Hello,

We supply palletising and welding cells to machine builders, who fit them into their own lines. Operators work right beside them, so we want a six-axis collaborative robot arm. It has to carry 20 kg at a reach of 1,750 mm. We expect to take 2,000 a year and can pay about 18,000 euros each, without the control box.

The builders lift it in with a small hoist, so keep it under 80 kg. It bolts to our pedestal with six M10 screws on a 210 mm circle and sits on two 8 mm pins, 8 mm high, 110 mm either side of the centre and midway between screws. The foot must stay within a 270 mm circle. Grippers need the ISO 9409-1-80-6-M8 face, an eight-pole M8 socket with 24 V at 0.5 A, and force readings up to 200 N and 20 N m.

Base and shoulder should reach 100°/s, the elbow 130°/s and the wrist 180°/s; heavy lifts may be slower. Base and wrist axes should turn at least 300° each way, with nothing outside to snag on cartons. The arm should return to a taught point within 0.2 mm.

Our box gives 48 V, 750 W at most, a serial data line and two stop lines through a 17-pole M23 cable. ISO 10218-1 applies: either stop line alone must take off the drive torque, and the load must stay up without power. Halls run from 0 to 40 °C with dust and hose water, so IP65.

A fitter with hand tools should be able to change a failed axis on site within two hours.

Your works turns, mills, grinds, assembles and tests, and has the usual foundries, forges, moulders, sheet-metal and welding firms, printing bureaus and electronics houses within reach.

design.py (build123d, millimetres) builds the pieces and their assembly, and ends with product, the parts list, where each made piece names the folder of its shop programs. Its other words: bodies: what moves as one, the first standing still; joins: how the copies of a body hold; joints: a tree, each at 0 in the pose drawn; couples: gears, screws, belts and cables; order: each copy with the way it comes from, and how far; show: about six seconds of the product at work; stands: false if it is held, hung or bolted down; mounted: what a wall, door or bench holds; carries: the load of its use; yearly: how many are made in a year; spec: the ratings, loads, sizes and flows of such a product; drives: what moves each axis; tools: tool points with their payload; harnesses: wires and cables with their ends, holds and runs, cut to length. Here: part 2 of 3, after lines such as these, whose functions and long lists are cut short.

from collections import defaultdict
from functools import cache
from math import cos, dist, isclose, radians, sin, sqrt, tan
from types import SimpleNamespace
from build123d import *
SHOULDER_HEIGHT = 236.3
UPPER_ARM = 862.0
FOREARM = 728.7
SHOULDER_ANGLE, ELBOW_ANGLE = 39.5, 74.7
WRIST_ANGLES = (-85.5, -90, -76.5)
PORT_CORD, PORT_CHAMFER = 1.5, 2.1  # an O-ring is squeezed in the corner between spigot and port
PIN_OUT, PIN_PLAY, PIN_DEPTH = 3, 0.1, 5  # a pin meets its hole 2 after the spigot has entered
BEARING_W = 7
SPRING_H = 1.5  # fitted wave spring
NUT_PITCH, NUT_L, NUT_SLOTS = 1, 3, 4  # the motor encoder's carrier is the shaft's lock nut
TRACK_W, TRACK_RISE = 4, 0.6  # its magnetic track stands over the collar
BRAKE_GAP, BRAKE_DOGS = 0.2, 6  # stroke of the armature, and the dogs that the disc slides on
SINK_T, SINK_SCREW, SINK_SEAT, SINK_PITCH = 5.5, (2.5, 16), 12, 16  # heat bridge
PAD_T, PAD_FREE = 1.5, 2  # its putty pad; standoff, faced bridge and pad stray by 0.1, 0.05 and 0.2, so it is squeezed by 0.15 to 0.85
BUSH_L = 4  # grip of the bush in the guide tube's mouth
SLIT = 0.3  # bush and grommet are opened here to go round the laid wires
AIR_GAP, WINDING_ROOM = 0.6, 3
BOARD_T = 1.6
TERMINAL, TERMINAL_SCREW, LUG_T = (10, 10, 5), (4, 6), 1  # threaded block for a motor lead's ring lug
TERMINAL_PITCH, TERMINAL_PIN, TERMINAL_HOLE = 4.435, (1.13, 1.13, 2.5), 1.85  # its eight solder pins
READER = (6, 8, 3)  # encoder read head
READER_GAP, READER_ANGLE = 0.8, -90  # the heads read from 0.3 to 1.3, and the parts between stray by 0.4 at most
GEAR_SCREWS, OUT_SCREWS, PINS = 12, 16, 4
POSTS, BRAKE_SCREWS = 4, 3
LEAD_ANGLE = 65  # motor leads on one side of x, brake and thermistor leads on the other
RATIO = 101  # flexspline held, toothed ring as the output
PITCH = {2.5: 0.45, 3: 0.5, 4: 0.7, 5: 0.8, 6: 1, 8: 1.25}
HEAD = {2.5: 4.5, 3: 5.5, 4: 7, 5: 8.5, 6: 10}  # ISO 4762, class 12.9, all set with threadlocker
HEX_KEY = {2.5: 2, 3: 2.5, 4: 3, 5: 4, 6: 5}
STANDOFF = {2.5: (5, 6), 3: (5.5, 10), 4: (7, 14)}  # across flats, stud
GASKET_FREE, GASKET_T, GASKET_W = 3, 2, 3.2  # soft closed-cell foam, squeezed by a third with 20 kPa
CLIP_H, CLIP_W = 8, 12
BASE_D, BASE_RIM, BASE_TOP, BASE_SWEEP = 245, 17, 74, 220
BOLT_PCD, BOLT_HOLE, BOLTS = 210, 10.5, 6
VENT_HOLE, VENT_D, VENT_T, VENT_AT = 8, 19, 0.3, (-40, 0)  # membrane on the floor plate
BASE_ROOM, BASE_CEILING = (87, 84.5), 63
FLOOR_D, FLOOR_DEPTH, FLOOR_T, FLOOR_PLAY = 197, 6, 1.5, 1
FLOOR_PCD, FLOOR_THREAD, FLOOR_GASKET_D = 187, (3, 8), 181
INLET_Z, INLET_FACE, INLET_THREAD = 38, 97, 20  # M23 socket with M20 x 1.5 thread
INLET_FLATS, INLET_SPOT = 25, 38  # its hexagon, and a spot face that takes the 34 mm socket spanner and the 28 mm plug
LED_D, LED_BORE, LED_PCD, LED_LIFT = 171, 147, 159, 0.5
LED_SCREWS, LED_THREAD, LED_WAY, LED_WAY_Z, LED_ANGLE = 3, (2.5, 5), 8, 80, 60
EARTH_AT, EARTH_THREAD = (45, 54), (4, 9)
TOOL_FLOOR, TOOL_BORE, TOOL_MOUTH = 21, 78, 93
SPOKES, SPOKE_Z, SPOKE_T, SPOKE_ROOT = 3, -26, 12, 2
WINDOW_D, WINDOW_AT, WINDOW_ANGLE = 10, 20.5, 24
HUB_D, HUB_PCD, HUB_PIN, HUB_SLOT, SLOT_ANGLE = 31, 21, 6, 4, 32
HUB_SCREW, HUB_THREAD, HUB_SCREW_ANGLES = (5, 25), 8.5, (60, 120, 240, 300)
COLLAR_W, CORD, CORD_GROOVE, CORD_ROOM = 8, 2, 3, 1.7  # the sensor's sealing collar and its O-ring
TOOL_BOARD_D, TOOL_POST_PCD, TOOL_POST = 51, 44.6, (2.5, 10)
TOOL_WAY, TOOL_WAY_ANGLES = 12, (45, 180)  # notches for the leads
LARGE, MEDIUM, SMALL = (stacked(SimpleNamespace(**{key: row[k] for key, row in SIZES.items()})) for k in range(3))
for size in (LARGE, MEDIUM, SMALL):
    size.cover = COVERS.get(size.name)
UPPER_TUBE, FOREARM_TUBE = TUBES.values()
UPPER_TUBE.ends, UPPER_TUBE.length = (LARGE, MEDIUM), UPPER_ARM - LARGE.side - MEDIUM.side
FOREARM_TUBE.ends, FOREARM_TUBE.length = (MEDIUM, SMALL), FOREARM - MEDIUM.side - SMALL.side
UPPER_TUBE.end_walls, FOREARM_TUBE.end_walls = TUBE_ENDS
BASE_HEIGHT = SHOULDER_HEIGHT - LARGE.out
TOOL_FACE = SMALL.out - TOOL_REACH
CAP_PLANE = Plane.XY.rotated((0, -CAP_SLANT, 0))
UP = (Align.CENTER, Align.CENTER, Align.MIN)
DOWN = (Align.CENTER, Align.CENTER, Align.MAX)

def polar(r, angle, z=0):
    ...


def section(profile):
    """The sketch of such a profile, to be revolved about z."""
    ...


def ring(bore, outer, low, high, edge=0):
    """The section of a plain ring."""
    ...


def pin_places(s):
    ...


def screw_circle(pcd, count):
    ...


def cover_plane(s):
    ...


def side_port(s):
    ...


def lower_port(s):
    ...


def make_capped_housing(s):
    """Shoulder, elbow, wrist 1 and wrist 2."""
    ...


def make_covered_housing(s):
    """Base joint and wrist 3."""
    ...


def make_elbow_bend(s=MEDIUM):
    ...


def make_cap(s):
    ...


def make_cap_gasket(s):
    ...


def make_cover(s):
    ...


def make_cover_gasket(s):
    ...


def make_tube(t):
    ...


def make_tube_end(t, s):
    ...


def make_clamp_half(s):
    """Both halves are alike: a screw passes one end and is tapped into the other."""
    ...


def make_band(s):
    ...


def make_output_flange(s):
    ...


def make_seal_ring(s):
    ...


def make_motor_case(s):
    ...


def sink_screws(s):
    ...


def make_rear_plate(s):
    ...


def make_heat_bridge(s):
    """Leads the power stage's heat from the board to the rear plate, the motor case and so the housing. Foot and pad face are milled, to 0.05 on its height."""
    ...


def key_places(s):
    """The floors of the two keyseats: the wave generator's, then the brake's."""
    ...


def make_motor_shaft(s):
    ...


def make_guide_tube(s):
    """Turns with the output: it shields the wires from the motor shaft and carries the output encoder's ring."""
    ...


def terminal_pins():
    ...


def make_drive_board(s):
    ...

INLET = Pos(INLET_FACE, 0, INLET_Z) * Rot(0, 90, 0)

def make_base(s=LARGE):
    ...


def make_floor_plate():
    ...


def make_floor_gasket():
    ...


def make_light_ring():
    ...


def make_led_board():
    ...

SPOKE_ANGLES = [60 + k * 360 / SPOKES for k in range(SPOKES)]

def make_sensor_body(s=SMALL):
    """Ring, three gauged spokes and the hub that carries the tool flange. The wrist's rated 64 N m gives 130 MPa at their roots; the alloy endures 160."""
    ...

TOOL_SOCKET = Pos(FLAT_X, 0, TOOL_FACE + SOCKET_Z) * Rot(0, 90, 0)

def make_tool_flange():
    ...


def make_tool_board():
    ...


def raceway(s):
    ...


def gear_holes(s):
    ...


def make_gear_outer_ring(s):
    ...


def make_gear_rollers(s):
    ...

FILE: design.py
def make_gear_output_ring(s):
    m, teeth, top = s.out_screw[0], s.pitch_d / 2 + 0.1, s.race_z + s.race_w - 1
    with BuildPart() as toothed:
        revolve(section([(teeth, s.flange_t), (s.ring_d / 2, s.flange_t, 0.6), (s.ring_d / 2, top), (teeth + 2, top), (teeth + 2, s.cam_top), (teeth, s.cam_top - 1)]), Axis.Z)
        revolve(raceway(s), Axis.Z, mode=Mode.SUBTRACT)
        with Locations(*[Pos(0, 0, s.flange_t) * place for place in screw_circle(s.ring_pcd, OUT_SCREWS)]):
            Cylinder(m / 2, 2 * m + 2, align=UP, mode=Mode.SUBTRACT)
    return toothed.part


def make_flexspline(s):
    r, low, rim = s.pitch_d / 2, s.gear_top - s.brim_t, s.gear_d / 2 - 0.2
    with BuildPart() as hat:
        revolve(section([(r - 0.8, s.flange_t + 0.5), (r, s.flange_t + 0.5), (r, low, 1), (rim, low), (rim, s.gear_top), (s.brim_d / 2, s.gear_top, 0.5), (s.brim_d / 2, low + 0.8), (r - 0.8, low + 0.8, 1.4)]), Axis.Z)
        extrude(gear_holes(s), s.gear_top, mode=Mode.SUBTRACT)
    return hat.part


def keyway(s, bore):
    with BuildSketch() as slot:
        Rectangle(bore / 2 + s.key[0] - s.key_depth + 0.2, s.key[0], align=(Align.MIN, Align.CENTER))
    return slot.sketch


def make_wave_generator(s):
    outer, ball, nose = s.pitch_d / 2 - 0.9, s.pitch_d / 11, s.bearing[0] / 2 + 2.3
    low, high, track = s.flange_t + 1, s.cam_top - 1, outer - 1 - ball / 2
    with BuildPart() as cam:  # oval as sold, and the splines have teeth; drawn round and plain
        revolve(section([(s.cam_bore / 2, s.flange_t), (nose, s.flange_t), (nose, low), (track - 0.4 * ball, low), (track - 0.4 * ball, high), (nose + 2, high), (nose + 2, s.cam_top), (s.cam_bore / 2, s.cam_top, 0.4)]), Axis.Z)
        revolve(ring(2 * track + 0.8 * ball, 2 * outer, low, high), Axis.Z)
        with Locations((0, 0, (low + high) / 2)):
            with PolarLocations(track, 23, start_angle=8):
                Sphere(ball / 2, rotation=(0, 0, 90))
        extrude(keyway(s, s.cam_bore), s.cam_top, mode=Mode.SUBTRACT)
    return cam.part


def make_stator(s):
    with BuildPart() as stack:
        with BuildSketch(Plane.XY.offset(s.stack_z)):
            Circle(s.stator_d / 2)
            Circle(s.gap_d / 2, mode=Mode.SUBTRACT)
            with PolarLocations(s.gap_d / 2, s.slots):
                Rectangle(2.4, 1.2, mode=Mode.SUBTRACT)
        extrude(amount=s.stack)
        chamfer(stack.edges().filter_by(GeomType.CIRCLE).sort_by(SortBy.RADIUS)[-2:], 0.3)
    return stack.part


def make_windings(s):
    with BuildPart() as coils:
        for low, tip in ((s.stack_z - s.winding, s.stack_z - s.winding), (s.stack_z + s.stack, s.winding_top)):
            revolve(ring(s.gap_d + 2.6, s.stator_d - 2 * s.rim, low, low + s.winding, 0.3 * s.winding), Axis.Z)
            with Locations((0, 0, tip)):
                with PolarLocations(s.gap_d / 2, s.slots, start_angle=LEAD_ANGLE + 180 / s.slots):
                    Box(s.stator_d - s.gap_d, 1, s.winding, mode=Mode.SUBTRACT)
    return coils.part


def make_rotor(s):
    with BuildPart() as magnets:
        revolve(ring(s.rotor_bore, s.gap_d - 2 * AIR_GAP, s.stack_z - 0.5, s.stack_z + s.stack + 0.5, 0.4), Axis.Z)
        with Locations((0, 0, s.stack_z + s.stack / 2)):
            with PolarLocations(s.gap_d / 2 - AIR_GAP, s.poles):
                Box(4, 0.5, s.stack + 2, mode=Mode.SUBTRACT)
    return magnets.part


def make_bearing_inner_ring(s):
    with BuildPart() as inner:
        revolve(ring(s.bearing[0], s.bearing[0] + 4.6, 0, BEARING_W, 0.3), Axis.Z)
        revolve(ring(s.bearing[0] + 2.6, s.bearing[1], 1.95, BEARING_W - 1.95, 0.6), Axis.Z, mode=Mode.SUBTRACT)
    return inner.part


def make_bearing_outer_ring(s):
    """With the balls and their two seals, which lie below the ring's faces."""
    inner, outer = s.bearing[0] / 2 + 2.35, s.bearing[1] / 2
    with BuildPart() as ring_and_balls:
        revolve(section([(inner, 0.5), (outer - 2.2, 0.5), (outer - 2.2, 0), (outer, 0, 0.3), (outer, BEARING_W, 0.3), (outer - 2.2, BEARING_W), (outer - 2.2, BEARING_W - 0.5), (inner, BEARING_W - 0.5)]), Axis.Z)
        revolve(ring(s.bearing[0] + 2.7, s.bearing[1] - 2, 2, BEARING_W - 2, 0.6), Axis.Z)
    return ring_and_balls.part


def make_guide_bearing_inner_ring(s):
    bore, _, width = s.guide_bearing
    with BuildPart() as inner:
        revolve(ring(bore, bore + 2, 0, width, 0.2), Axis.Z)
        revolve(ring(bore + 1.2, bore + 3, width / 2 - 0.85, width / 2 + 0.85), Axis.Z, mode=Mode.SUBTRACT)
    return inner.part


def make_guide_bearing_outer_ring(s):
    """With the balls and their two shields."""
    bore, outer, width = s.guide_bearing
    with BuildPart() as ring_and_balls:
        revolve(ring(outer - 2, outer, 0, width, 0.2), Axis.Z)
        revolve(ring(bore + 2.1, outer - 1, 0.4, width - 0.4), Axis.Z)
        revolve(ring(bore + 1.3, outer - 1, width / 2 - 0.8, width / 2 + 0.8), Axis.Z)
    return ring_and_balls.part


def make_retaining_ring(s):
    groove, width, thickness = s.retainer
    with BuildPart() as spiral:
        revolve(ring(groove, groove + 2 * width, -thickness, 0), Axis.Z, 345)
    return spiral.part


def make_wave_spring(s):
    with BuildPart() as washer:  # waved and 4 high when free; drawn flat at its fitted height
        revolve(ring(s.bearing[1] - 5, s.bearing[1] - 0.8, -SPRING_H, 0), Axis.Z)
    return washer.part


def make_lip_seal(shaft, outer, width):
    r, room = shaft / 2, (outer - shaft) / 2
    shape = [(0.9, 0), (1, 0.1), (1, 0.9), (0.9, 1), (0.72, 1), (0.72, 0.3), (0.4, 0.3), (0.4, 0.9), (0.2, 0.95), (0, 0.75), (0, 0.65), (0.2, 0.3), (0.2, 0)]
    with BuildPart() as seal:
        revolve(section([(r + a * room, b * width) for a, b in shape]), Axis.Z)
    return seal.part


def make_brake_body(s):
    """Counter plate, three sleeves and the magnet with its coil and springs."""
    m = s.brake_screw[0]
    with BuildPart() as body:
        revolve(ring(s.bearing[1] - 4.4, s.brake_d, s.brake_z, s.counter_top), Axis.Z)
        chamfer(body.edges().group_by(Axis.Z)[0], 0.4)
        revolve(ring(s.hub_bore + 10, s.brake_d, s.magnet_z, s.brake_z + s.brake_l), Axis.Z)
        with Locations((0, 0, s.brake_z)):
            with PolarLocations(s.brake_pcd / 2, BRAKE_SCREWS):
                Cylinder(m / 2 + 1, s.brake_l, align=UP)
                Hole(m / 2 + 0.15)
    return body.part


def make_brake_armature(s):
    """Released: it lies on the magnet."""
    with BuildPart() as armature:
        revolve(ring(s.hub_bore + 10, s.brake_d, s.counter_top + s.disc_t + BRAKE_GAP, s.magnet_z), Axis.Z)
        with PolarLocations(s.brake_pcd / 2, BRAKE_SCREWS):
            Cylinder(s.brake_screw[0] / 2 + 1, s.board_z, align=UP, mode=Mode.SUBTRACT)
    return armature.part


def brake_spline(s, play=0):
    with BuildSketch() as spline:
        with PolarLocations(s.hub_bore / 2 + 3, BRAKE_DOGS):
            Rectangle(6, 2 * s.key[0] + play)
        Circle(s.hub_bore / 2 + 4.5 + play, mode=Mode.INTERSECT)
        Circle(s.hub_bore / 2 + 3 + play)
    return spline.sketch


def make_brake_hub(s):
    with BuildPart() as hub:
        extrude(Pos(0, 0, s.counter_top + 0.3) * brake_spline(s), s.hub_top - s.counter_top - 0.3)
        revolve(ring(s.hub_bore, s.hub_bore + 4, s.bearing_top, s.hub_top), Axis.Z)
        revolve(ring(s.hub_bore, s.hub_bore + 6, s.bearing_top + 0.5, s.hub_top), Axis.Z)
        Cylinder(s.hub_bore / 2, s.hub_top, align=UP, mode=Mode.SUBTRACT)
        extrude(keyway(s, s.hub_bore), s.hub_top, mode=Mode.SUBTRACT)
    return hub.part


def make_brake_disc(s):
    """It floats on the hub's dogs, so that both linings grip and the springs don't load the bearing."""
    low = s.counter_top + BRAKE_GAP / 2
    with BuildPart() as disc:
        revolve(ring(s.hub_bore, s.brake_pcd - HEAD[s.brake_screw[0]] - 3, low, low + s.disc_t), Axis.Z)
        extrude(brake_spline(s, 0.05), s.hub_top, mode=Mode.SUBTRACT)
    return disc.part


def make_motor_encoder_ring(s):
    """It clamps brake hub and bearing. A dogged socket in the slots of its steel collar sets it to 20, 14 or 6 N m, with threadlocker, and stays off the track."""
    bore, hub, collar, (width, depth) = s.hub_bore / 2, s.bearing[0] / 2 + 2, s.nut_d / 2, s.nut_slot
    inner, outer, web, step = s.tracks[1] - TRACK_W / 2, s.tracks[1] + TRACK_W / 2, s.shaft_top - 1.2, s.track_z - TRACK_RISE
    with BuildPart() as carrier:
        revolve(section([(bore, s.hub_top), (hub, s.hub_top), (hub, web), (collar, web), (collar, step), (outer, step), (outer, s.track_z),
                         (inner, s.track_z), (inner, s.shaft_top), (bore, s.shaft_top)]), Axis.Z)
        with PolarLocations(collar, NUT_SLOTS):
            Box(2 * depth, width, s.track_z, align=UP, mode=Mode.SUBTRACT)
    return carrier.part


def make_output_encoder_ring(s):
    """A light press fit centres it on the guide tube's journal, against the bearing's inner ring; retaining compound holds it."""
    bore = s.guide_bearing[0] - 0.02
    with BuildPart() as carrier:
        revolve(ring(bore, s.encoder_d, s.shaft_top + 0.6, s.track_z), Axis.Z)
        revolve(ring(bore, bore + 2, s.shaft_top, s.track_z), Axis.Z)
    return carrier.part


def make_gap_pad(s):
    tip, _, width = s.sink
    with BuildPart() as pad:
        with Locations((-tip, 0, s.board_z)):
            Box(s.brake_d / 2 + 4 - tip, width, PAD_FREE, align=(Align.MAX, Align.CENTER, Align.MAX))
    return pad.part


def make_vent():
    with BuildPart() as membrane:
        Cylinder(VENT_D / 2, VENT_T, align=UP)
    return membrane.part


def make_read_head():
    with BuildPart() as head:
        Box(*READER, align=DOWN)
    return head.part


def make_terminal():
    with BuildPart() as block:
        Box(*TERMINAL, align=UP)
        Hole(TERMINAL_SCREW[0] / 2)
        with Locations(*terminal_pins()):
            Box(*TERMINAL_PIN, align=DOWN)
    return block.part


def make_screw(m, length):
    with BuildPart() as screw:
        revolve(section([(0, -length), (m / 2, -length, 0.1 * m), (m / 2, 0), (HEAD[m] / 2, 0), (HEAD[m] / 2, m, 0.1 * m), (0, m)]), Axis.Z)
        with BuildSketch(Plane.XY.offset(m)):
            RegularPolygon(HEX_KEY[m] / 2, 6, major_radius=False)
        extrude(amount=-0.55 * m, mode=Mode.SUBTRACT)
    return screw.part


def make_standoff(m, length, stud):
    with BuildPart() as post:
        with BuildSketch():
            RegularPolygon(STANDOFF[m][0] / 2, 6, major_radius=False)
        extrude(amount=length)
        Cylinder(m / 2, stud, align=DOWN)
        with Locations((0, 0, length)):
            Cylinder(m / 2, 2 * m + 2, align=DOWN, mode=Mode.SUBTRACT)
    return post.part


def make_pin(d):
    with BuildPart() as dowel:
        revolve(section([(0, 0), (d / 2, 0, 0.1 * d), (d / 2, 2 * d, 0.1 * d), (0, 2 * d)]), Axis.Z)
    return dowel.part


def make_key(width, length):
    with BuildPart() as key:
        with BuildSketch():
            SlotOverall(length, width)
        extrude(amount=width)
    return key.part


def make_grommet(hole, bore):
    r = hole / 2
    with BuildPart() as grommet:
        revolve(section([(bore / 2, -1.5, 0.8), (r + 1.5, -1.5, 1), (r + 1.5, 0), (r, 0), (r, BOARD_T), (r + 1.5, BOARD_T), (r + 1.5, BOARD_T + 1.5, 0.5), (bore / 2, BOARD_T + 1.5, 0.8)]), Axis.Z)
        Box(hole, SLIT, hole, align=(Align.MAX, Align.CENTER, Align.CENTER), mode=Mode.SUBTRACT)
    return grommet.part


def make_cable_bush(s):
    """Grips the wires in the guide tube's mouth."""
    r, bore = s.guide[1] / 2 + 0.1, s.grommet[1] / 2
    with BuildPart() as bush:
        revolve(section([(bore, -1.5, 0.8), (r + 2, -1.5, 0.5), (r + 2, 0), (r, 0), (r, BUSH_L + 2, 0.6), (r - 1.5, BUSH_L + 2), (bore, BUSH_L - 1.5)]), Axis.Z)
        Box(2 * r, SLIT, 2 * r, align=(Align.MAX, Align.CENTER, Align.CENTER), mode=Mode.SUBTRACT)
    return bush.part


def make_cable_clip(s, bore):
    """Its adhesive foot lies in a tube's end bore, and the harness snaps into its open side."""
    r = s.tube_bore / 2
    with BuildPart() as clip:
        with BuildSketch():
            Circle(r)
            Circle(r - 1.5, mode=Mode.SUBTRACT)
            Rectangle(r, 14, align=(Align.MIN, Align.CENTER), mode=Mode.INTERSECT)
            with Locations((r - CLIP_H, 0)):
                Rectangle(CLIP_H - 1, 4, align=(Align.MIN, Align.CENTER))
                Circle(bore / 2 + 1.2)
                Circle(bore / 2, mode=Mode.SUBTRACT)
                Polygon((0, 0), polar(bore, 150)[:2], polar(bore, 210)[:2], align=None, mode=Mode.SUBTRACT)
        extrude(amount=CLIP_W / 2, both=True)
    return clip.part


def make_friction_shim(bore, outer, thickness):
    with BuildPart() as foil:
        revolve(ring(bore, outer, 0, thickness), Axis.Z)
    return foil.part


def make_nylon_washer():
    with BuildPart() as washer:
        revolve(ring(2.7, 6, 0, LED_LIFT), Axis.Z)
    return washer.part


def make_inlet():
    with BuildPart() as socket:
        revolve(section([(0, -11), (INLET_THREAD / 2, -11, 0.8), (INLET_THREAD / 2, 0), (11.5, 0), (11.5, 24, 0.8), (9, 24), (9, 10), (0, 10)]), Axis.Z)
        with BuildSketch():
            RegularPolygon(INLET_FLATS / 2, 6, major_radius=False)
        extrude(amount=5)
        with Locations((0, 0, 10)):
            for r, count in ((6.6, 11), (3.1, 6)):
                with PolarLocations(r, count):
                    Cylinder(0.6, 9, align=UP)
    return socket.part


def make_tool_socket():
    with BuildPart() as socket:
        revolve(section([(0, -7), (4, -7, 0.4), (4, 0), (5.5, 0), (5.5, 1.5), (4.8, 1.5), (4.8, 7, 0.4), (3.6, 7), (3.6, 2), (2.8, 2), (2.8, 6.5), (0, 6.5)]), Axis.Z)
        with Locations((0, 0, 6.5)):
            with Locations((0, 0), *[polar(1.8, k * 360 / 7) for k in range(7)]):
                Cylinder(0.35, 4, align=DOWN, mode=Mode.SUBTRACT)
    return socket.part


def make_strain_gauge():
    with BuildPart() as foil:
        Box(7, 5, 0.4, align=UP)
    return foil.part


def make_o_ring(bore, cord):
    with BuildPart() as seal:
        Torus((bore + cord) / 2, cord / 2)
    return seal.part


# ---------------------------------------------------------------- where the housings stand

ACROSS = Rot(0, 90, 0)
BASE_JOINT = Pos(0, 0, SHOULDER_HEIGHT) * Rot(0, 0, -90)
SHOULDER = BASE_JOINT * Pos(LARGE.side + LARGE.out, 0, 0) * ACROSS * Rot(0, 0, 180 - SHOULDER_ANGLE)
ELBOW = SHOULDER * Pos(UPPER_ARM, 0, 0) * Rot(0, 0, 180)
BEND = ELBOW * Pos(0, 0, -MEDIUM.out - MEDIUM.side) * Rot(180, 0, 0) * Rot(0, 0, ELBOW_ANGLE)
WRIST_1 = BEND * Pos(FOREARM, 0, 0) * Rot(0, 0, 180)
WRIST_2 = WRIST_1 * Pos(0, 0, -SMALL.out - SMALL.side) * Rot(0, 0, WRIST_ANGLES[0]) * ACROSS.inverse()
WRIST_3 = WRIST_2 * Pos(0, 0, -SMALL.out - SMALL.side) * Rot(0, 0, WRIST_ANGLES[1]) * ACROSS.inverse()
TOOL = WRIST_3 * Pos(0, 0, -SMALL.out) * Rot(0, 0, WRIST_ANGLES[2])
FLIP = Rot(180, 0, 0)

# Ratings and masses of the bought units, by joint size. The gears are of the high-torque series; motors, slim brakes and
# thin output seals are made to order, and their figures are scaled from stock sizes.
RATINGS = dict(
    gear_torque=((484, 738), (281, 433), (64, 107)),  # limits of average and repeated peak torque, N m; 345, 178 and 52 for full life at 2000 rpm
    gear_grams=((1700, 135, 1900, 370, 520), (1050, 80, 1070, 225, 265), (290, 20, 290, 80, 65)),
    motor_torque=((6.6, 18), (3.9, 11), (0.9, 2.6)),  # without end and peak, N m
    motor_rpm=(2430, 3040, 4250),  # unloaded at 48 V; a sixth less at full torque, which is the joint's top speed
    motor_amps=(29, 21, 6.8),  # rms at the torque without end; 44, 32 and 11 for the seconds of the gear's peak
    lead_amps=(41, 22, 6.8),  # without end in one lead: at rest the worst phase carries direct current, 39.9, 21.1 and 5.4 A with the payload outstretched
    motor_wire=("4 mm2", "AWG14", "AWG20"),
    plug_amps=(85, 30, 8),  # screw terminals, MR60, and Nano-Fit with the contacts for AWG20
    phase_pins=((1, 2, 3), (1, 2, 3), (3, 2, 1)),
    lead_lengths=((36, 32, 60), (58, 31, 55), (42, 25, 45)),  # motor, to its fork or plug, brake and thermistor
    bus_amps=(16, 13, 8),
    motor_grams=((978, 270, 540), (518, 155, 280), (167, 52, 77)),
    brake_torque=(10, 4.5, 1.1),  # 1.6 times the hanging load, and below what would ratchet the gear in a stop
    brake_watts=(15, 9, 5),
    brake_grams=((770, 190, 130, 50), (300, 70, 50, 40), (85, 20, 10, 16)),
    bearing_grams=((21, 31), (14, 19), (8, 14)),
    guide_bearing_grams=((5, 10), (2.5, 4.5), (1.3, 2.3)),
    speed=(120, 150, 210),  # degrees a second
)
for k, size in enumerate((LARGE, MEDIUM, SMALL)):
    vars(size).update({key: row[k] for key, row in RATINGS.items()})
EFFICIENCY = 0.73

GREY_PAINT, GREY_PLASTIC, BLUE, BLACK, BRIGHT = "#7b7c7b paint", "#7b7c7b plastic", "#92bfe6 plastic", "black rubber", "aluminium"

# ---------------------------------------------------------------- the parts list, filled in as the arm is put together

PIECES, MAKERS, PLACES = {}, {}, defaultdict(list)
BODIES = defaultdict(list, base=[])
JOINS, JOINTS, COUPLES, DRIVES, HARNESSES = [], [], [], [], []


def made(name, material, finish, maker, *sizes):
    PIECES[name], MAKERS[name] = {"folder": name.lower().replace(" ", "_"), "material": material, "finish": finish}, (maker, sizes)
    return name


def bought(name, article, maker, *sizes, **data):
    PIECES[name], MAKERS[name] = {"bought": article, **data}, (maker, sizes)
    return name


def copies(piece, body, places):
    """Places copies of a piece on a body, and gives their names."""
    names = [f"{piece}-{len(PLACES[piece]) + k + 1}" for k in range(len(places))]
    PLACES[piece] += places
    BODIES[body] += names
    return names


def one(piece, body, place):
    return copies(piece, body, [place])[0]


def placed(piece):
    maker, sizes = MAKERS[piece]
    shape = maker(*sizes)
    return [place * shape for place in PLACES[piece]]


def point(frame, *xyz):
    return [round(v, 3) for v in (frame * Pos(*xyz)).position]


def way(frame, *xyz):
    return [round(v, 6) for v in ((frame * Pos(*xyz)).position - frame.position).normalized()]


def put(names, direction, travel):
    return {"put": [names] if isinstance(names, str) else list(names), "from": direction, "travel": travel}


def group(name, first, steps, direction, travel):
    """Steps that build something aside, and then bring it."""
    return [{"group": name, "steps": [{"put": [first]}, *steps]}, put("@" + name, direction, travel)]


def join(how, *pairs):
    JOINS.extend([a, b, how] for a, b in pairs)


def thread(m, start, end, male=False, pitch=None):
    return {"male": male, "d": m, "pitch": pitch or PITCH[m], "from": list(start), "to": list(end)}


def screws(size, body, places):
    name = "M{:g}x{}".format(*size)
    return copies(bought("Screw " + name, "ISO4762 " + name, make_screw, *size), body, places)


def pins(d, body, places):
    return copies(bought(f"Locating pin {d}", f"ISO2338 {d}x{2 * d}", make_pin, d), body, places)


def standoffs(size, body, places):
    m, length = size
    stud = STANDOFF[m][1]
    piece = bought(f"Standoff M{m:g}x{length}", f"male-female hexagon standoff M{m:g} x {length} + {stud}, steel", make_standoff, m, length, stud, material="free-cutting steel 11SMnPb30",
                   finish="zinc steel", threads=[thread(m, (0, 0, 0), (0, 0, -stud), male=True), thread(m, (0, 0, length), (0, 0, length - 2 * m - 2))])
    return copies(piece, body, places)


def terminals(body, places):
    """The blocks that a motor's ring lugs are screwed to, at 1.2 N m, and their screws."""
    piece = bought("Motor terminal", "circuit board screw terminal M4, 85 A, eight pins, for reflow", make_terminal, material="brass", finish="tin",
                   threads=[thread(TERMINAL_SCREW[0], (0, 0, TERMINAL[2]), (0, 0, 0))])
    return copies(piece, body, places), screws(TERMINAL_SCREW, body, [place * Pos(0, 0, TERMINAL[2] + LUG_T) for place in places])


def lip_seal(name, sizes, body, place):
    return one(bought(name, "rotary shaft seal {} x {} x {}, nbr".format(*sizes), make_lip_seal, *sizes, material="rubber NBR", finish=BLACK), body, place)


def o_ring(name, bore, cord, body, place):
    return one(bought(f"{name} O ring", f"O-ring {bore:g} x {cord:g}, NBR", make_o_ring, bore, cord, material="rubber NBR", finish=BLACK), body, place)


def face_parts(s, body, face):
    """The O-ring at the root of a spigot, and the friction shim round its pins."""
    names = [o_ring(f"{s.name} port", s.pilot_d - 0.3, PORT_CORD, body, face * Pos(0, 0, s.shim - 0.4 * PORT_CORD))]
    if s.shim:
        sizes = s.ring_pcd + s.pin + 2 * PIN_PLAY, s.lip_d - 1, s.shim
        article = "friction shim ring {:g} x {:g} x {:g}, steel foil, nickel and diamond coated on both sides".format(*sizes)
        names.append(one(bought(f"{s.name} friction shim", article, make_friction_shim, *sizes, material="spring steel", finish="grey steel"), body, face))
    return names


def unit(s, article, frame, parts, grams):
    """The parts of one bought unit: (name, function, body, material, finish) each."""
    return [one(bought(f"{s.name} {name}", article, maker, s, material=material, finish=finish, grams=mass), body, frame) for (name, maker, body, material, finish), mass in zip(parts, grams)]


def clamp(s, body, frame, first, second):
    """Two halves, two screws and the band. Flanks and screws get PTFE paste (friction 0.12), and the faces stay dry.

    The halves are of the output flange's steel, so that a warm joint doesn't lift them off its cone. With 0.3 on a shim, half of what it is sold for,
    and with the faces settled, the three sizes hold 1200, 620 and 170 N m or more from 0 to 70 C; their brakes give 1010, 455 and 111.
    """
    turns = [frame, frame * Rot(0, 0, 180)]
    halves = copies(made(f"{s.name} clamp half", "alloy steel 42CrMo4", "zinc steel", make_clamp_half, s), body, turns)  # quenched and tempered; zinc flake keeps it from corroding the aluminium lips
    bolts = screws(s.clamp_screw, body, [turn * Pos(s.clamp_x, s.clamp_seat) * Rot(-90, 0, 0) for turn in turns])
    band = one(made(f"{s.name} band", "rubber NBR", BLACK, make_band, s), body, frame)
    join("clamp", *[(half, lip) for half in halves for lip in (first, second)])
    # The band is endless: it waits stretched on the housing and is slid over the closed clamp
    return [put(name, way(turn, 0, 1, 0), s.r + 10) for names in (halves, bolts) for name, turn in zip(names, turns)] + [{"put": [band], "in_place": "opened"}]

def lid(s, body, frame, housing, covered=False):
    """A blue cap or a grey cover. Its self-adhesive gasket is stuck in first, and stays with it when it is taken off."""
    if covered:
        frame = frame * cover_plane(s).location
        shell = one(made(f"{s.name} cover", "PC-ABS", GREY_PLASTIC, make_cover, s), body, frame)
        gasket = one(made(f"{s.name} cover gasket", "foam", BLACK, make_cover_gasket, s), body, frame * Pos(0, 0, GASKET_T - GASKET_FREE))
    else:
        frame, strip = frame * CAP_PLANE.location, f"self-adhesive closed-cell EPDM foam strip {GASKET_FREE} mm, soft, ends bonded"
        shell = one(made(f"{s.name} cap", "PC-ABS", BLUE, make_cap, s), body, frame)
        gasket = one(bought(f"{s.name} cap gasket", strip, make_cap_gasket, s, material="foam", finish=BLACK), body, frame)
    join("glue", (gasket, shell))
    join("snap", (shell, housing))
    return group(f"lid of {housing}", shell, [put(gasket, way(frame, 0, 0, -1), s.r)], way(frame, 0, 0, 1), s.r)


def joint(name, s, housing_piece, frame, output_frame, fixed, output, carried=False):
    """One joint in its housing. carried: the housing rides on the output, as at the base and the shoulder."""
    at, spin = frame * Pos(0, 0, -s.out), name + " rotor"
    rear, front, radial = way(at, 0, 0, 1), way(at, 0, 0, -1), way(at, 1, 0, 0)

    def part(piece, material, finish, maker, body, place=at):
        return one(made(f"{s.name} {piece}", material, finish, maker, s), body, place)

    housing = one(housing_piece, fixed, frame)
    case = part("motor case", "aluminium A356", BRIGHT, make_motor_case, fixed)
    plate = part("rear plate", "aluminium A356", BRIGHT, make_rear_plate, fixed)
    sink = part("heat bridge", "aluminium 6063-T6", BRIGHT, make_heat_bridge, fixed)
    shaft = part("motor shaft", "alloy steel 42CrMo4", "bright steel", make_motor_shaft, spin)
    flange = part("output flange", "alloy steel 42CrMo4", "blackened steel", make_output_flange, output, output_frame)  # sealed to the toothed ring with flange sealant
    guide = part("guide tube", "aluminium 6061-T6", BRIGHT, make_guide_tube, output, output_frame)
    seal_ring = part("seal ring", "aluminium 6061-T6", GREY_PAINT, make_seal_ring, fixed)
    board = part("drive board", "FR4", "green", make_drive_board, fixed, at * Pos(0, 0, s.board_z))

    gear = unit(s, f"strain wave reducer, hat unit {s.gear} with crossed roller bearing, 100 to 1, {s.gear_torque[0]} N m average, peak {s.gear_torque[1]} N m", at, [
        ("main bearing outer ring", make_gear_outer_ring, fixed, "bearing steel", "grey steel"),
        ("crossed rollers", make_gear_rollers, fixed, "bearing steel", "bright steel"),
        ("toothed output ring", make_gear_output_ring, output, "bearing steel", "grey steel"),
        ("flexspline", make_flexspline, fixed, "alloy steel", "bright steel"),
        ("wave generator", make_wave_generator, spin, "bearing steel", "bright steel")], s.gear_grams)
    toothed, cam = gear[2], gear[4]
    PLACES[f"{s.name} toothed output ring"][-1] = output_frame
    PIECES[f"{s.name} toothed output ring"]["threads"] = [
        thread(s.out_screw[0], point(hole, 0, 0, s.flange_t), point(hole, 0, 0, s.flange_t + 2 * s.out_screw[0] + 2)) for hole in screw_circle(s.ring_pcd, OUT_SCREWS)]
    stator, windings, rotor = unit(s, f"frameless torque motor {s.stator_d} x {s.stack}, bore {s.rotor_bore}, {s.motor_torque[0]} N m, peak {s.motor_torque[1]} N m, 48 V, {s.motor_amps} A, {s.motor_rpm} rpm, with thermistor", at, [
        ("stator", make_stator, fixed, "laminated silicon steel", "steel"),
        ("windings", make_windings, fixed, "copper, potted", "copper"),
        ("rotor", make_rotor, spin, "steel ring with neodymium magnets", "nickel")], s.motor_grams)
    brake = unit(s, f"spring-applied hollow shaft brake {s.brake_torque} N m, 48 V {s.brake_watts} W, {s.brake_d} x {s.brake_l}", at, [
        ("brake magnet", make_brake_body, fixed, "mild steel S235", "zinc steel"),
        ("brake armature", make_brake_armature, fixed, "mild steel S235", "nitrided grey steel"),
        ("brake disc", make_brake_disc, spin, "steel disc with linings", "black linings"),
        ("brake hub", make_brake_hub, spin, "steel C45", "nitrided grey steel")], s.brake_grams)
    front_bearing, rear_bearing = (unit(s, "thin section ball bearing {} x {} x 7, radial, sealed, C3".format(*s.bearing), at * Pos(0, 0, top - BEARING_W), [
        ("shaft bearing inner ring", make_bearing_inner_ring, spin, "bearing steel", "ground steel"),
        ("shaft bearing outer ring", make_bearing_outer_ring, body, "bearing steel", "ground steel")], s.bearing_grams) for top, body in ((s.flange_t, output), (s.bearing_top, fixed)))
    spring = one(bought(f"{s.name} wave spring", f"wave spring washer for a {s.bearing[1]} mm bearing", make_wave_spring, s, material="spring steel", finish="blackened steel"),
                 output, at * Pos(0, 0, s.flange_t - BEARING_W))
    retainer = one(bought(f"{s.name} retaining ring", f"spiral retaining ring for a {s.bearing[0]} mm shaft", make_retaining_ring, s, material="spring steel", finish="blackened steel", flexible=True),
                   spin, at * Pos(0, 0, s.flange_t - BEARING_W))
    guide_bearing = unit(s, "thin section ball bearing {} x {} x {}, radial, shielded, C3".format(*s.guide_bearing), at * Pos(0, 0, s.shaft_top - s.guide_bearing[2]), [
        ("guide bearing inner ring", make_guide_bearing_inner_ring, output, "bearing steel", "ground steel"),
        ("guide bearing outer ring", make_guide_bearing_outer_ring, spin, "bearing steel", "ground steel")], s.guide_bearing_grams)
    motor_ring, output_ring = (one(bought(f"{s.name} {side} encoder ring", f"absolute magnetic encoder ring, axial track {2 * r:g}, {bits} bit", maker, s, material="stainless steel 430",
                                          finish="black magnetic track on steel"), body, at)
                               for side, maker, body, r, bits in (("motor", make_motor_encoder_ring, spin, s.tracks[1], 17), ("output", make_output_encoder_ring, output, s.tracks[0], 20)))
    PIECES[f"{s.name} motor encoder ring"]["threads"] = [thread(s.hub_bore, (0, 0, s.shaft_top), (0, 0, s.shaft_top - NUT_L), pitch=NUT_PITCH)]
    pad = one(bought(f"{s.name} gap pad", f"thermal gap pad {PAD_FREE} mm, soft putty for up to 50 per cent squeeze, 3 W/mK, insulating, tacky", make_gap_pad, s, material="silicone", finish="grey rubber"), fixed, at)
    heads = copies(bought("Encoder read head", "magnetic encoder read head, surface mount, SPI, 3.3 V, gap 0.3 to 1.3 mm", make_read_head, material="epoxy", finish="black plastic", grams=0.5),
                   fixed, [at * Rot(0, 0, READER_ANGLE) * Pos(r, 0, s.board_z) for r in s.tracks])
    blocks, lug_screws = terminals(fixed, [at * Pos(x, y, s.board_z + BOARD_T) for x, y in s.terminals])
    keys = copies(bought("Key {}x{}".format(*s.key), "parallel key DIN6885 A {0} x {0} x {1}, steel C45".format(*s.key), make_key, *s.key, material="steel C45", finish="steel"),
                  spin, [at * plane.location for plane in key_places(s)])
    shaft_seal = lip_seal(f"{s.name} shaft seal", s.shaft_seal, fixed, at * Pos(0, 0, s.gear_top - 1.5 + s.shaft_seal[2]) * FLIP)
    # The output seal is greased and goes on over a fitting sleeve that covers the clamp's lip and groove.
    out_seal = lip_seal(f"{s.name} output seal", (s.lip_d, *s.out_seal), fixed, at * Pos(0, 0, s.band / 2 + 1.5))
    posts = standoffs(s.post, fixed, [at * Pos(0, 0, s.plate_top) * hole for hole in screw_circle(s.post_pcd, POSTS)])
    board_screws = screws((s.post[0], 8), fixed, [at * Pos(0, 0, s.board_z + BOARD_T) * hole for hole in screw_circle(s.post_pcd, POSTS)])
    brake_screws = screws(s.brake_screw, fixed, [at * Pos(polar(s.brake_pcd / 2, k * 360 / BRAKE_SCREWS, s.brake_z + s.brake_l)) for k in range(BRAKE_SCREWS)])
    sink_bolts = screws(SINK_SCREW, fixed, [at * Pos(0, 0, s.plate_top + SINK_SEAT) * place for place in sink_screws(s)])
    keep_screws = screws(s.keep_screw, fixed, [at * Pos(x, 0, s.race_z) * FLIP for x in (s.gear_pcd / 2, -s.gear_pcd / 2)])
    gear_screws = screws(s.gear_screw, fixed, [at * Pos(0, 0, s.race_z) * hole * FLIP for hole in screw_circle(s.gear_pcd, GEAR_SCREWS)])
    out_screws = screws(s.out_screw, output, [output_frame * Pos(0, 0, s.head_sink) * hole * FLIP for hole in screw_circle(s.ring_pcd, OUT_SCREWS)])
    dowels = pins(s.pin, output, [output_frame * Pos(0, 0, -PIN_OUT) * hole for hole in pin_places(s)])
    grommet = one(bought("Split grommet {:g}x{:g}".format(*s.grommet), "split rubber grommet {:g} x {:g}, 1.6 mm panel".format(*s.grommet), make_grommet, *s.grommet, material="rubber", finish=BLACK),
                  fixed, at * Pos(0, 0, s.board_z))

    join("glue", (stator, case), (rotor, shaft), (pad, sink), (output_ring, guide))
    join("press", (front_bearing[0], shaft), (rear_bearing[0], shaft), (shaft_seal, case), (out_seal, seal_ring), (seal_ring, housing), (guide, flange),
         (guide_bearing[0], guide), (output_ring, guide), *[(dowel, flange) for dowel in dowels])
    join("solder", *[(copy, board) for copy in heads + blocks])
    on, moves = (output, fixed) if carried else (fixed, output)
    JOINTS.append({"name": name, "type": "hinge", "on": on, "moves": moves, "at": point(at, 0, 0, s.race_z + s.race_w / 2), "axis": rear, "range": [-360, 360]})
    JOINTS.append({"name": spin, "type": "hinge", "on": fixed, "moves": spin, "at": point(at, 0, 0, s.bearing_top - BEARING_W / 2), "axis": rear})
    COUPLES.append({"follows": spin, "drive": name, "ratio": -RATIO if carried else RATIO, "between": [cam, toothed], "unit": True})
    rated = min(int(s.motor_torque[0] * RATIO * EFFICIENCY), s.gear_torque[0])  # in motion; at rest the gear loses nothing, and the motors hold 667, 394 and 91 N m
    DRIVES.append({"joint": name, "by": [stator, rotor], "rated": rated, "peak": s.gear_torque[1], "speed": s.speed, "brake": True})

    far = s.board_z + 20
    drive = group(name + " drive", case, [
        put([stator, windings], rear, 60), put(shaft_seal, front, 20),
        *group(spin, shaft, [put(rotor, rear, far)], rear, far),
        put(plate, rear, 60), put(posts, rear, 50), put(rear_bearing, rear, 60), put(keys[1], radial, 8),  # each bearing is pressed on by its inner ring, and slides in its seat
        put(brake, rear, 50), put(brake_screws, rear, 50), put(keys[0], radial, s.r), put(motor_ring, rear, 40),  # a sleeve on this key holds the shaft against the socket
        put(gear, front, 80), put(keep_screws, front, 80), put(front_bearing, front, 30), put(retainer, front, 20),
        *group(name + " output", flange, [put(guide, front, far), put(spring, rear, far), put(dowels, front, 20)], front, far),
        put(out_screws, front, 40), put(guide_bearing, rear, 20), put(output_ring, rear, 20), put(sink, rear, 40), put(sink_bolts, rear, 40), put(pad, rear, 20),
        *group(name + " board", board, [put(heads, front, 10), *[put(block, rear, 10) for block in blocks]], rear, 20), put(board_screws, rear, 20),
        *[put(screw, rear, 20) for screw in lug_screws]], front, far)
    steps = [*drive, put(gear_screws, front, 100), *group(name + " seal", seal_ring, [put(out_seal, rear, 20)], front, 40), put(face_parts(s, output, output_frame), front, 20)]
    return SimpleNamespace(name=name, size=s, at=at, frame=frame, body=fixed, output=output, housing=housing, flange=flange, guide=guide, board=board, windings=windings, brake=brake[0], grommet=grommet,
                           board_screw=board_screws[0], gear_screw=gear_screws[0], terminals=blocks, lug_screws=lug_screws, steps=steps, rear=rear, port=frame * side_port(s))


def mount(j, direction):
    return group(j.name + " joint", j.housing, j.steps, direction, 40)


def seat_grommet(j):
    return put(j.grommet, j.rear, 8)


def grip_wires(j):
    """Once the harness lies in the joint, a bush is closed round it and pressed into the output, and the grommet into the board."""
    s = j.size
    sizes = s.guide[1], s.grommet[1]
    j.bush = one(bought("Split bush {:g}x{:g}".format(*sizes), "split rubber cable bush {:g} x {:g}".format(*sizes), make_cable_bush, s, material="rubber", finish=BLACK),
                 j.output, j.at * Pos(0, 0, s.guide_z))
    join("press", (j.bush, j.guide))
    return [put(j.bush, way(j.at, 0, 0, -1), 15), seat_grommet(j)]


def tube(name, t, body, frame, bundle):
    """A shell, laser welded between collar and end ring in a jig that holds them parallel and clocked; pins, a cable clip and an O-ring at each end."""
    ends = zip(("collar", "end ring"), t.ends, (frame, frame * Pos(0, 0, t.length) * FLIP))
    shell = one(made(name, "aluminium 6061-T6", "brushed aluminium", make_tube, t), body, frame)
    welding, steps, rings, clips = [], [], [], []
    for kind, s, end in ends:
        outward = way(end, 0, 0, -1)
        rings.append(one(made(f"{name} {kind}", "aluminium 6061-T6", "brushed aluminium", make_tube_end, t, s), body, end))
        dowels = pins(s.pin, body, [end * Pos(0, 0, -PIN_OUT) * hole for hole in pin_places(s)])
        clip = one(bought(f"Cable clip {s.tube_bore}x{bundle:g}", f"self-adhesive nylon snap-in cable clip {bundle:g} mm", make_cable_clip, s, bundle, material="PA6", finish="black plastic"),
                   body, end * Pos(0, 0, CLIP_W / 2))
        join("weld", (rings[-1], shell))
        join("press", *[(dowel, rings[-1]) for dowel in dowels])
        join("glue", (clip, rings[-1]))
        welding.append(put(rings[-1], outward, 20))
        steps += [put(dowels, outward, 20), put(face_parts(s, body, end), outward, 20), put(clip, outward, 30)]
        clips.append({"by": clip, "at": point(end, s.tube_bore / 2 - CLIP_H, 0, CLIP_W / 2), "along": way(frame, 0, 0, 1)})
    return SimpleNamespace(rings=rings, clips=clips, along=way(frame, 0, 0, 1), steps=group(name.lower(), shell, welding + steps, way(frame, 0, 0, 1), 40))


def casting(name, maker, *sizes):
    return made(name, "aluminium A356", GREY_PAINT, maker, *sizes)


# ---------------------------------------------------------------- base

ABOVE, BELOW = [0, 0, 1], [0, 0, -1]
base = one(made("Base", "aluminium A356", BRIGHT, make_base), "base", Pos())
inlet = one(bought("Base connector", "M23 panel connector, 17 pins, 8 A a pin, M20 x 1.5 with O-ring, 25 across flats, IP67, with leads", make_inlet, material="brass", finish="nickel", grams=60,
                   threads=[thread(INLET_THREAD, (0, 0, 0), (0, 0, -11), male=True, pitch=1.5)]), "base", INLET)
earth_screw, = screws((4, 8), "base", [Pos(*EARTH_AT, BASE_CEILING - 1) * FLIP])
led_holes = [Pos(polar(LED_PCD / 2, k * 360 / LED_SCREWS, BASE_TOP)) for k in range(LED_SCREWS)]
led_washers = copies(bought("LED board washer", "NYLON M2.5", make_nylon_washer), "base", led_holes)
led_board = one(made("LED board", "FR4", "green", make_led_board), "base", Pos(0, 0, BASE_TOP + LED_LIFT))
led_screws = screws((2.5, 6), "base", [hole * Pos(0, 0, LED_LIFT + BOARD_T) for hole in led_holes])
light_ring = one(made("Light ring", "PC", "#66dcff plastic", make_light_ring), "base", Pos(0, 0, BASE_TOP))
floor_plate = one(made("Floor plate", "aluminium 5052-H32", BRIGHT, make_floor_plate), "base", Pos(0, 0, FLOOR_DEPTH - FLOOR_T))
floor_screws = screws((3, 8), "base", [Pos(polar(FLOOR_PCD / 2, k * 360 / BOLTS, FLOOR_DEPTH - FLOOR_T)) * FLIP for k in range(BOLTS)])
floor_gasket = one(made("Floor gasket", "foam", BLACK, make_floor_gasket), "base", Pos(0, 0, FLOOR_DEPTH))
vent = one(bought("Vent membrane", f"self-adhesive pressure-equalising vent {VENT_D} mm, membrane on a polyester carrier, IP67", make_vent, material="PET", finish="white plastic"), "base", Pos(*VENT_AT, FLOOR_DEPTH))
join("glue", (vent, floor_plate))
join("glue", (light_ring, base))  # bedded in neutral-curing (alkoxy) silicone sealant in the rebates at its foot and in its bore, which spares the zinc of the clamp above it

# ---------------------------------------------------------------- joints and links

j1 = joint("base", LARGE, casting("Base joint housing", make_covered_housing, LARGE), BASE_JOINT, Pos(0, 0, BASE_HEIGHT), "turret", "base", carried=True)
j2 = joint("shoulder", LARGE, casting("Shoulder housing", make_capped_housing, LARGE), SHOULDER, j1.port, "upper arm", "turret", carried=True)
upper_tube = tube("Upper tube", UPPER_TUBE, "upper arm", j2.port, 5)
j3 = joint("elbow", MEDIUM, casting("Elbow housing", make_capped_housing, MEDIUM), ELBOW, BEND * lower_port(MEDIUM), "upper arm", "forearm")
bend = one(casting("Elbow bend", make_elbow_bend), "forearm", BEND)
forearm_tube = tube("Forearm tube", FOREARM_TUBE, "forearm", BEND * side_port(MEDIUM), 4)
wrist_housing = casting("Wrist housing", make_capped_housing, SMALL)
j4 = joint("wrist 1", SMALL, wrist_housing, WRIST_1, WRIST_2 * side_port(SMALL), "forearm", "first wrist link")
j5 = joint("wrist 2", SMALL, wrist_housing, WRIST_2, WRIST_3 * side_port(SMALL), "first wrist link", "second wrist link")
j6 = joint("wrist 3", SMALL, casting("Last wrist housing", make_covered_housing, SMALL), WRIST_3, TOOL, "second wrist link", "tool")
base_grips = grip_wires(j1)  # the connector's leads come up through the open guide tube when the joint stands on the base
for j in (j2, j4, j5, j6):  # these get their harnesses on the bench
    j.steps += grip_wires(j)

# ---------------------------------------------------------------- tool flange

INWARD, OUTWARD = way(TOOL, 0, 0, 1), way(TOOL, 0, 0, -1)
TOOL_BOARD_Z = SPOKE_Z + TOOL_POST[1]
tool_flange = one(made("Tool flange", "aluminium 6061-T6", BRIGHT, make_tool_flange), "tool", TOOL)
sensor = one(made("Force sensor body", "aluminium 7075-T6", BRIGHT, make_sensor_body), "tool", TOOL)
tool_board = one(made("Tool board", "FR4", "green", make_tool_board), "tool", TOOL * Pos(0, 0, TOOL_BOARD_Z))
gauges = copies(bought("Strain gauge", "foil strain gauge rosette, half bridges for bending and for shear, 1000 ohm, with leads", make_strain_gauge, material="polyimide", finish="#c8862a plastic", grams=0.1),
                "tool", [TOOL * Rot(0, 0, angle) * Pos(WINDOW_AT - 1, 0, SPOKE_Z) for angle in SPOKE_ANGLES])
tool_socket = one(bought("Tool socket", "circular connector M8 A, 8 pins, female, panel, 30 V, 1.5 A, IP67, with leads", make_tool_socket, material="brass", finish="nickel", grams=5,
                         threads=[thread(8, (0, 0, 0), (0, 0, -7), male=True, pitch=1)]), "tool", TOOL * TOOL_SOCKET)
sensor_seal = o_ring("Sensor", TOOL_MOUTH - 2 * CORD_ROOM - 0.2, CORD, "tool", TOOL * Pos(0, 0, -(SMALL.band + COLLAR_W) / 2))
hub_pins = pins(HUB_PIN, "tool", [TOOL * Pos(x, 0, TOOL_FACE + TOOL_FLOOR - 2 - HUB_PIN) for x in (HUB_PCD / 2, -HUB_PCD / 2)])
hub_screws = screws(HUB_SCREW, "tool", [TOOL * Pos(polar(HUB_PCD / 2, angle, SPOKE_Z)) for angle in HUB_SCREW_ANGLES])
tool_holes = [TOOL * Rot(0, 0, k * 360 / SPOKES) * Pos(TOOL_POST_PCD / 2, 0, SPOKE_Z) * Rot(0, 0, 30) for k in range(SPOKES)]
tool_posts = standoffs(TOOL_POST, "tool", tool_holes)
tool_screws = screws((2.5, 6), "tool", [hole * Pos(0, 0, TOOL_POST[1] + BOARD_T) for hole in tool_holes])
join("glue", *[(gauge, sensor) for gauge in gauges])
join("press", *[(pin, tool_flange) for pin in hub_pins])

ORDER = [
    {"put": [base]}, put(inlet, way(INLET, 0, 0, 1), 40), put(earth_screw, BELOW, 80),
    put(led_washers, ABOVE, 30), put(led_board, ABOVE, 30), put(led_screws, ABOVE, 30), put(light_ring, ABOVE, 30),
    *mount(j1, ABOVE), *clamp(LARGE, "base", Pos(0, 0, BASE_HEIGHT), base, j1.flange), *base_grips,
    put(floor_gasket, BELOW, 20), *group("floor", floor_plate, [put(vent, ABOVE, 10)], BELOW, 20), put(floor_screws, BELOW, 20),
    *mount(j2, j2.rear), *clamp(LARGE, "turret", j1.port, j1.housing, j2.flange),
    *upper_tube.steps, *clamp(LARGE, "upper arm", j2.port, j2.housing, upper_tube.rings[0]),
    *mount(j3, upper_tube.along), *clamp(MEDIUM, "upper arm", j3.port, j3.housing, upper_tube.rings[1]),
    put(bend, way(ELBOW, 0, 0, -1), 40), *clamp(MEDIUM, "forearm", BEND * lower_port(MEDIUM), bend, j3.flange),
    *forearm_tube.steps, *clamp(MEDIUM, "forearm", BEND * side_port(MEDIUM), bend, forearm_tube.rings[0]),
    *mount(j4, forearm_tube.along), *clamp(SMALL, "forearm", j4.port, j4.housing, forearm_tube.rings[1]), seat_grommet(j3),
    *mount(j5, way(WRIST_1, 0, 0, -1)), *clamp(SMALL, j5.body, j5.port, j5.housing, j4.flange),
    *mount(j6, way(WRIST_2, 0, 0, -1)), *clamp(SMALL, j6.body, j6.port, j6.housing, j5.flange),
    *group("tool flange", tool_flange, [
        put(tool_socket, way(TOOL, 1, 0, 0), 20), put(hub_pins, INWARD, 60),
        *group("force sensor", sensor, [put(gauges, INWARD, 40), {"put": [sensor_seal], "in_place": "opened"}], INWARD, 60),  # the O-ring is stretched into its groove
        *[put(names, INWARD, 60) for names in (hub_screws, tool_posts, tool_board, tool_screws)]], OUTWARD, 40),
    *clamp(SMALL, "tool", TOOL, sensor, j6.flange),
    *[step for j in (j1, j2, j3, j4, j5, j6) for step in lid(j.size, j.body, j.frame, j.housing, covered=j in (j1, j6))],
    *lid(MEDIUM, "forearm", BEND, bend),
]


# ---------------------------------------------------------------- wiring
# Rails, all from the control box, which holds the mains supply, its fuses, the safety relays and the braking resistor (54 V), through the base connector:
#   48 V, 16 A, on three wires and pins a pole from board to board. The controller shares the box's 750 W among the axes, and slows a move that would ask more.
#     A time-lag 8 A fuse on the elbow's board guards the wrists' wires (12 A) and plugs (9 A), and passes the whole 16 A for the seconds of a fast move;
#   STOP_A, 48 V, 1.2 A: the only supply of the six brake coils and of the gate drivers;
#   STOP_B, 48 V, 3 mA: enables each gate supply, and closes the second switch under each brake coil;
#   48 V, 0.03 A for the light ring, whose three colours the box switches; protective earth to its own screw in the base.
# The stop button is on the pendant. The box slows the arm, and its two safety relays open STOP_A and STOP_B. Either alone takes the gate drive from all bridges and the
# current from all brakes, with no firmware; a motor that generates feeds neither line. The 48 V stays on, so that encoders go on counting and the gripper keeps its load.
# The RS-485 bus is a twisted pair in every harness, has a surge clamp on each board, and is terminated on the tool board. A pull-down keeps each driver off it while its processor is in reset.
# Each drive board has two switches in series for the brake (J3), an input for the winding's thermistor (J4), three half bridges for the motor (J5, or the terminals J5 to J7),
# the two encoder heads, and a second processor that watches the first. Both keep the count of the joint's turn in flash, as the box does; without power the brake keeps it true.
# The torque limit has two channels: each processor reads the three four-terminal shunts through its own amplifiers and reference, and checks that the currents add up to nothing.
# Gate supply and brake coil stay on only while the second processor goes on pulsing a watchdog.
# The tool's digital inputs switch between 2 and 5.5 V, and its analogue inputs are clamped.
# The tool board reads the force sensor's six half bridges at once, and gives the M8 socket 0, 12 or 24 V at 0.6 A; it has no two-pin 2 A mode, and its outputs only sink

VOLTS = 48
BUS_ROWS = ("+48V",) * 3 + ("BUS_A", "STOP_A"), ("GND",) * 3 + ("BUS_B", "STOP_B")
BUS_PINS = dict.fromkeys(("Large", "Medium"), sum(BUS_ROWS, ())) | {"Small": sum(zip(*BUS_ROWS), ())}
LIGHT_PINS = ("+48V_LIGHT", "RED", "GREEN", "BLUE")
TOOL_PINS = ("TOOL_AI2", "TOOL_AI3", "TOOL_DI1", "TOOL_DI0", "+24V", "TOOL_DO1", "TOOL_DO0", "GND")
GAUGE_PINS = [net for k in (1, 2, 3) for net in ("+2V5", f"BEND{k}", f"SHEAR{k}", "GND")]
BUS_COLOURS = {"+48V": "red", "GND": "black", "STOP_A": "orange", "STOP_B": "violet", "BUS_A": "white", "BUS_B": "blue"}
SIGNAL_WIRES = {"STOP_A": (24, 1.2), "STOP_B": (24, 0.01), "BUS_A": (26, 0.05), "BUS_B": (26, 0.05)}  # AWG and amperes
PHASES = {"U": "red", "V": "white", "W": "black"}
LUG_FORK, LUG_BEND, LUG_LEADS = 6, 16, (46, 45, 35)  # how far under the board the leads part, their bend, and their lengths from there to the lugs
M8_COLOURS = ("white", "brown", "green", "yellow", "grey", "pink", "blue", "red")


def plug(board, ref, **more):
    return {"board": board, "ref": ref, **more}


def grip(j):
    """The split grommet in the middle of a joint's board."""
    return {"by": j.grommet, "at": point(j.at, 0, 0, j.size.board_z + BOARD_T / 2), "along": j.rear, "after": j.grommet}


def grips(j):
    """Both sides of a joint: its loose, fine-stranded wires twist between these, and not at a plug."""
    return {"grommet": grip(j), "bush": {"by": j.bush, "at": point(j.at, 0, 0, j.size.guide_z + 0.5), "along": j.rear, "after": j.bush}}


def bus(first, second, awg, amps, jacket=False, stops=True):
    """The wires between two boards. The data pair is twisted from plug to plug, one turn in 12 mm, and has a jacket on the long runs through the tubes.

    A short run takes a joint's whole turn, which a jacket would not bear: there the pair is two single wires twisted together, and the turn changes their lay by a ninth at most.
    """

    def pairs(net):
        return list(zip(*[[k + 1 for k, name in enumerate(BUS_PINS[s.name]) if name == net] for s in (first, second)]))

    wires, cores = [], []
    for net, colour in BUS_COLOURS.items():
        gauge, load = SIGNAL_WIRES.get(net, (awg, round(amps / len(pairs(net)), 1)))
        name = "+48V_FUSED>+48V" if first is MEDIUM and net == "+48V" else net
        kind = "PTFE flex twisted pair" if net.startswith("BUS") else "PTFE flex"
        if jacket and net.startswith("BUS"):
            cores.append([net, *map(str, pairs(net)[0]), colour, load])
        elif stops or not net.startswith("STOP"):
            wires += [[name, f"a.{a}", f"b.{b}", f"AWG{gauge} {kind} {colour}", load] for a, b in pairs(net)]
    return {"wires": wires, "cables": [{"kind": "2x0.14 twisted pair PTFE flex robot cable", "d": 1.5, "from": "a", "to": "b", "cores": cores}] * jacket}


def harness(name, after, ends, runs, wires, cables=(), **holds):
    HARNESSES.append({"name": name, "after": after, "ends": ends, "holds": holds, "runs": runs, "wires": wires, "cables": list(cables)})


def motor_leads(j):
    """Up through the board's notch, to a plug or fanned out to three ring lugs."""
    s, side = j.size, j.at * Rot(0, 0, LEAD_ANGLE)
    notch, holds = Vector(polar((s.brake_d + s.notch) / 2, LEAD_ANGLE)), {}
    ends = {"a": {"on": j.windings, "by": "lead", "at": point(side, s.stator_d / 2 - s.rim, 0, s.winding_top), "out": way(side, 1, 0, 1.5), "row": way(side, 0, 1, 0)}}
    if s.terminals:
        fork = j.at * Pos(notch.X, notch.Y, s.board_z - LUG_FORK)
        holds["fork"], runs, contacts = {"at": point(fork, 0, 0, 0), "along": j.rear}, [["a", s.lead_lengths[0], "fork"]], [f"{net}.1" for net in PHASES]
        for net, block, place, length in zip(PHASES, j.terminals, s.terminals, LUG_LEADS):
            span = Vector(place) - notch
            arch = fork * Plane((0, 0, 0), x_dir=span).location * Pos(LUG_BEND, 0, 0)
            ends[net] = {"on": block, "by": "ring M4", "at": point(j.at, *place, s.board_z + BOARD_T + TERMINAL[2]), "out": way(arch, -1, 0, 0), "row": j.rear}
            runs.append(["fork", length, *[point(arch * Rot(0, angle, 0), -LUG_BEND, 0, 0) for angle in (30, 60, 90)], net])
    else:
        ends["b"] = plug(j.board, "J5", fitted_in_place=True, amps=s.plug_amps)
        runs, contacts = [["a", s.lead_lengths[0], point(j.at, notch.X, notch.Y, s.board_z - 5), "b"]], [f"b.{number}" for number in s.phase_pins]
    harness(f"{j.name} motor", j.board_screw, ends, runs,
            [[net, f"a.{k + 1}", contacts[k], f"{s.motor_wire} silicone {colour}", s.lead_amps] for k, (net, colour) in enumerate(PHASES.items())], **holds)


def brake_and_thermistor_leads(j):
    s, brake_side = j.size, j.at * Rot(0, 0, -LEAD_ANGLE)
    lane = (s.brake_d + s.notch) / 2
    coil = {"on": j.brake, "by": "lead", "at": point(brake_side, s.brake_d / 2, 0, s.brake_z + 0.75 * s.brake_l), "out": way(brake_side, 1, 0, 1), "row": way(brake_side, 0, 1, 0)}
    harness(f"{j.name} brake", j.board_screw, {"a": coil, "b": plug(j.board, "J3")}, [["a", s.lead_lengths[1], point(brake_side, lane, 0, s.board_z), "b"]],
            [[net, f"a.{k + 1}", f"b.{k + 1}", "AWG26 silicone yellow", round(s.brake_watts / VOLTS, 2)] for k, net in enumerate(("STOP_A", "BRAKE"))])
    ntc = {"on": j.windings, "by": "lead", "at": point(brake_side, s.stator_d / 2 - s.rim, 0, s.winding_top), "out": way(brake_side, 1, 0, 1.5), "row": way(brake_side, 0, 1, 0)}
    harness(f"{j.name} thermistor", j.board_screw, {"a": ntc, "b": plug(j.board, "J4")}, [["a", s.lead_lengths[2], point(brake_side, lane, 2.5, s.board_z - 3), "b"]],
            [[net, f"a.{k + 1}", f"b.{k + 1}", "AWG28 PTFE white", 0.001] for k, net in enumerate(("T_MOTOR", "GND"))])


for j in (j1, j2, j3, j4, j5, j6):
    motor_leads(j)
    brake_and_thermistor_leads(j)

LED_SIDE, FEED = Rot(0, 0, LED_ANGLE), bus(LARGE, LARGE, 20, LARGE.bus_amps)
harness("base", "Large band-1",
        {"a": {"on": inlet, "by": "lead", "at": point(INLET, 0, 0, -11), "out": way(INLET, 0, 0, -1)}, "b": plug(j1.board, "J1", fitted_in_place=True), "light": plug(led_board, "J1", after=led_screws[0]),
         "earth": {"on": earth_screw, "by": "ring M4", "at": [*EARTH_AT, BASE_CEILING], "out": [-1, -1, 0], "row": BELOW}},
        [["a", 30, "fork", 90, "bush", 180, "grommet", 55, "b"], ["fork", 115, point(LED_SIDE, 30, -8, 62), point(LED_SIDE, 60, 0, LED_WAY_Z), "light"], ["fork", 65, "earth"]],
        FEED["wires"] + [["PE", "a.17", "earth.1", "AWG16 silicone green-yellow"]]
        + [[net, f"a.{k + 11}", f"light.{k + 1}", f"AWG28 silicone {colour}", 0.03] for k, (net, colour) in enumerate(zip(LIGHT_PINS, ("brown", "red", "green", "blue")))],
        FEED["cables"], fork={"at": point(INLET, 0, 0, -40), "along": way(INLET, 0, 0, -1)}, **grips(j1))
harness("turret", j2.gear_screw, {"a": plug(j1.board, "J2", after="Large band-2"), "b": plug(j2.board, "J1")}, [["a", 65, "bush", 180, "grommet", 55, "b"]],
        **bus(LARGE, LARGE, 20, LARGE.bus_amps), **grips(j2))
# The two long harnesses are drawn into the loose tubes and snapped into their clips there.
harness("upper arm", upper_tube.clips[1]["by"], {"a": plug(j2.board, "J2", after="Large band-3"), "b": plug(j3.board, "J2", after="Medium band-1")},
        [["a", 63, "near"], {"via": ["near", 649, "far"], "cover": "braid"}, ["far", 53, "b"]],
        **bus(LARGE, MEDIUM, 20, MEDIUM.bus_amps, jacket=True), near=upper_tube.clips[0], far=upper_tube.clips[1])
harness("forearm", forearm_tube.clips[1]["by"], {"a": plug(j3.board, "J1", after="Medium band-3"), "b": plug(j4.board, "J2")},
        [["a", 50, "grommet", 344, point(j3.at, 0, 0, 0), point(BEND, 15, 0, -5), "near"], {"via": ["near", 564, "far"], "cover": "braid"}, ["far", 83, "b"]],
        **bus(MEDIUM, SMALL, 24, SMALL.bus_amps, jacket=True), grommet=grip(j3), near=forearm_tube.clips[0], far=forearm_tube.clips[1])
for j, following in ((j4, j5), (j5, j6)):
    harness(f"{j.name} to {following.name}", j.gear_screw, {"a": plug(j.board, "J1"), "b": plug(following.board, "J2")}, [["a", 35, "grommet", 108, "bush", 65, "b"]],
            **bus(SMALL, SMALL, 24, SMALL.bus_amps), **grips(j))
harness("wrist 3 to tool", j6.gear_screw, {"a": plug(j6.board, "J1"), "b": plug(tool_board, "J1")}, [["a", 35, "grommet", 108, "bush", 55, point(TOOL, 12, 4, -8), point(TOOL, 2, 12, -7), point(TOOL, -6, 4, -10), "b"]],
        **bus(SMALL, SMALL, 24, 1, stops=False), **grips(j6))

SOCKET_WAY, GAUGE_WAY = (TOOL * Rot(0, 0, angle) for angle in TOOL_WAY_ANGLES)
harness("tool socket", tool_screws[0], {"a": {"on": tool_socket, "by": "lead", "at": point(TOOL * TOOL_SOCKET, 0, 0, -7), "out": way(TOOL, -1, 0, 0)}, "b": plug(tool_board, "J2", fitted_in_place=True)},
        [["a", 56, point(TOOL, *polar(WINDOW_AT, SPOKE_ANGLES[0] - WINDOW_ANGLE, SPOKE_Z - SPOKE_T / 2)), point(SOCKET_WAY, 23, 0, TOOL_BOARD_Z), "b"]],
        [[net, f"a.{k + 1}", f"b.{k + 1}", f"AWG30 PTFE {colour}", 0.6 if k > 3 else 0.01] for k, (net, colour) in enumerate(zip(TOOL_PINS, M8_COLOURS))])
SPOKE_FRAMES = [TOOL * Rot(0, 0, angle) for angle in SPOKE_ANGLES]
harness("strain gauges", gauges[0],
        {"b": plug(tool_board, "J3", after=tool_screws[0]), **{f"g{k}": {"on": gauges[k], "by": "lead", "at": point(frame, WINDOW_AT, 0, SPOKE_Z + 0.4), "out": INWARD, "row": way(frame, 0, 1, 0)} for k, frame in enumerate(SPOKE_FRAMES)}},
        [["b", 36, point(GAUGE_WAY, 23, 0, TOOL_BOARD_Z), "fork"], *[["fork", length, f"g{k}"] for k, length in enumerate((31, 33, 31))]],
        [[net, f"g{k // 4}.{k % 4 + 1}", f"b.{k + 1}", "AWG32 PTFE " + ("red", "green", "white", "black")[k % 4], 0.01] for k, net in enumerate(GAUGE_PINS)],
        fork={"by": "glue", "on": sensor, "at": point(GAUGE_WAY, 4, 0, SPOKE_Z + 1.5), "along": way(GAUGE_WAY, -1, 0, 0)})
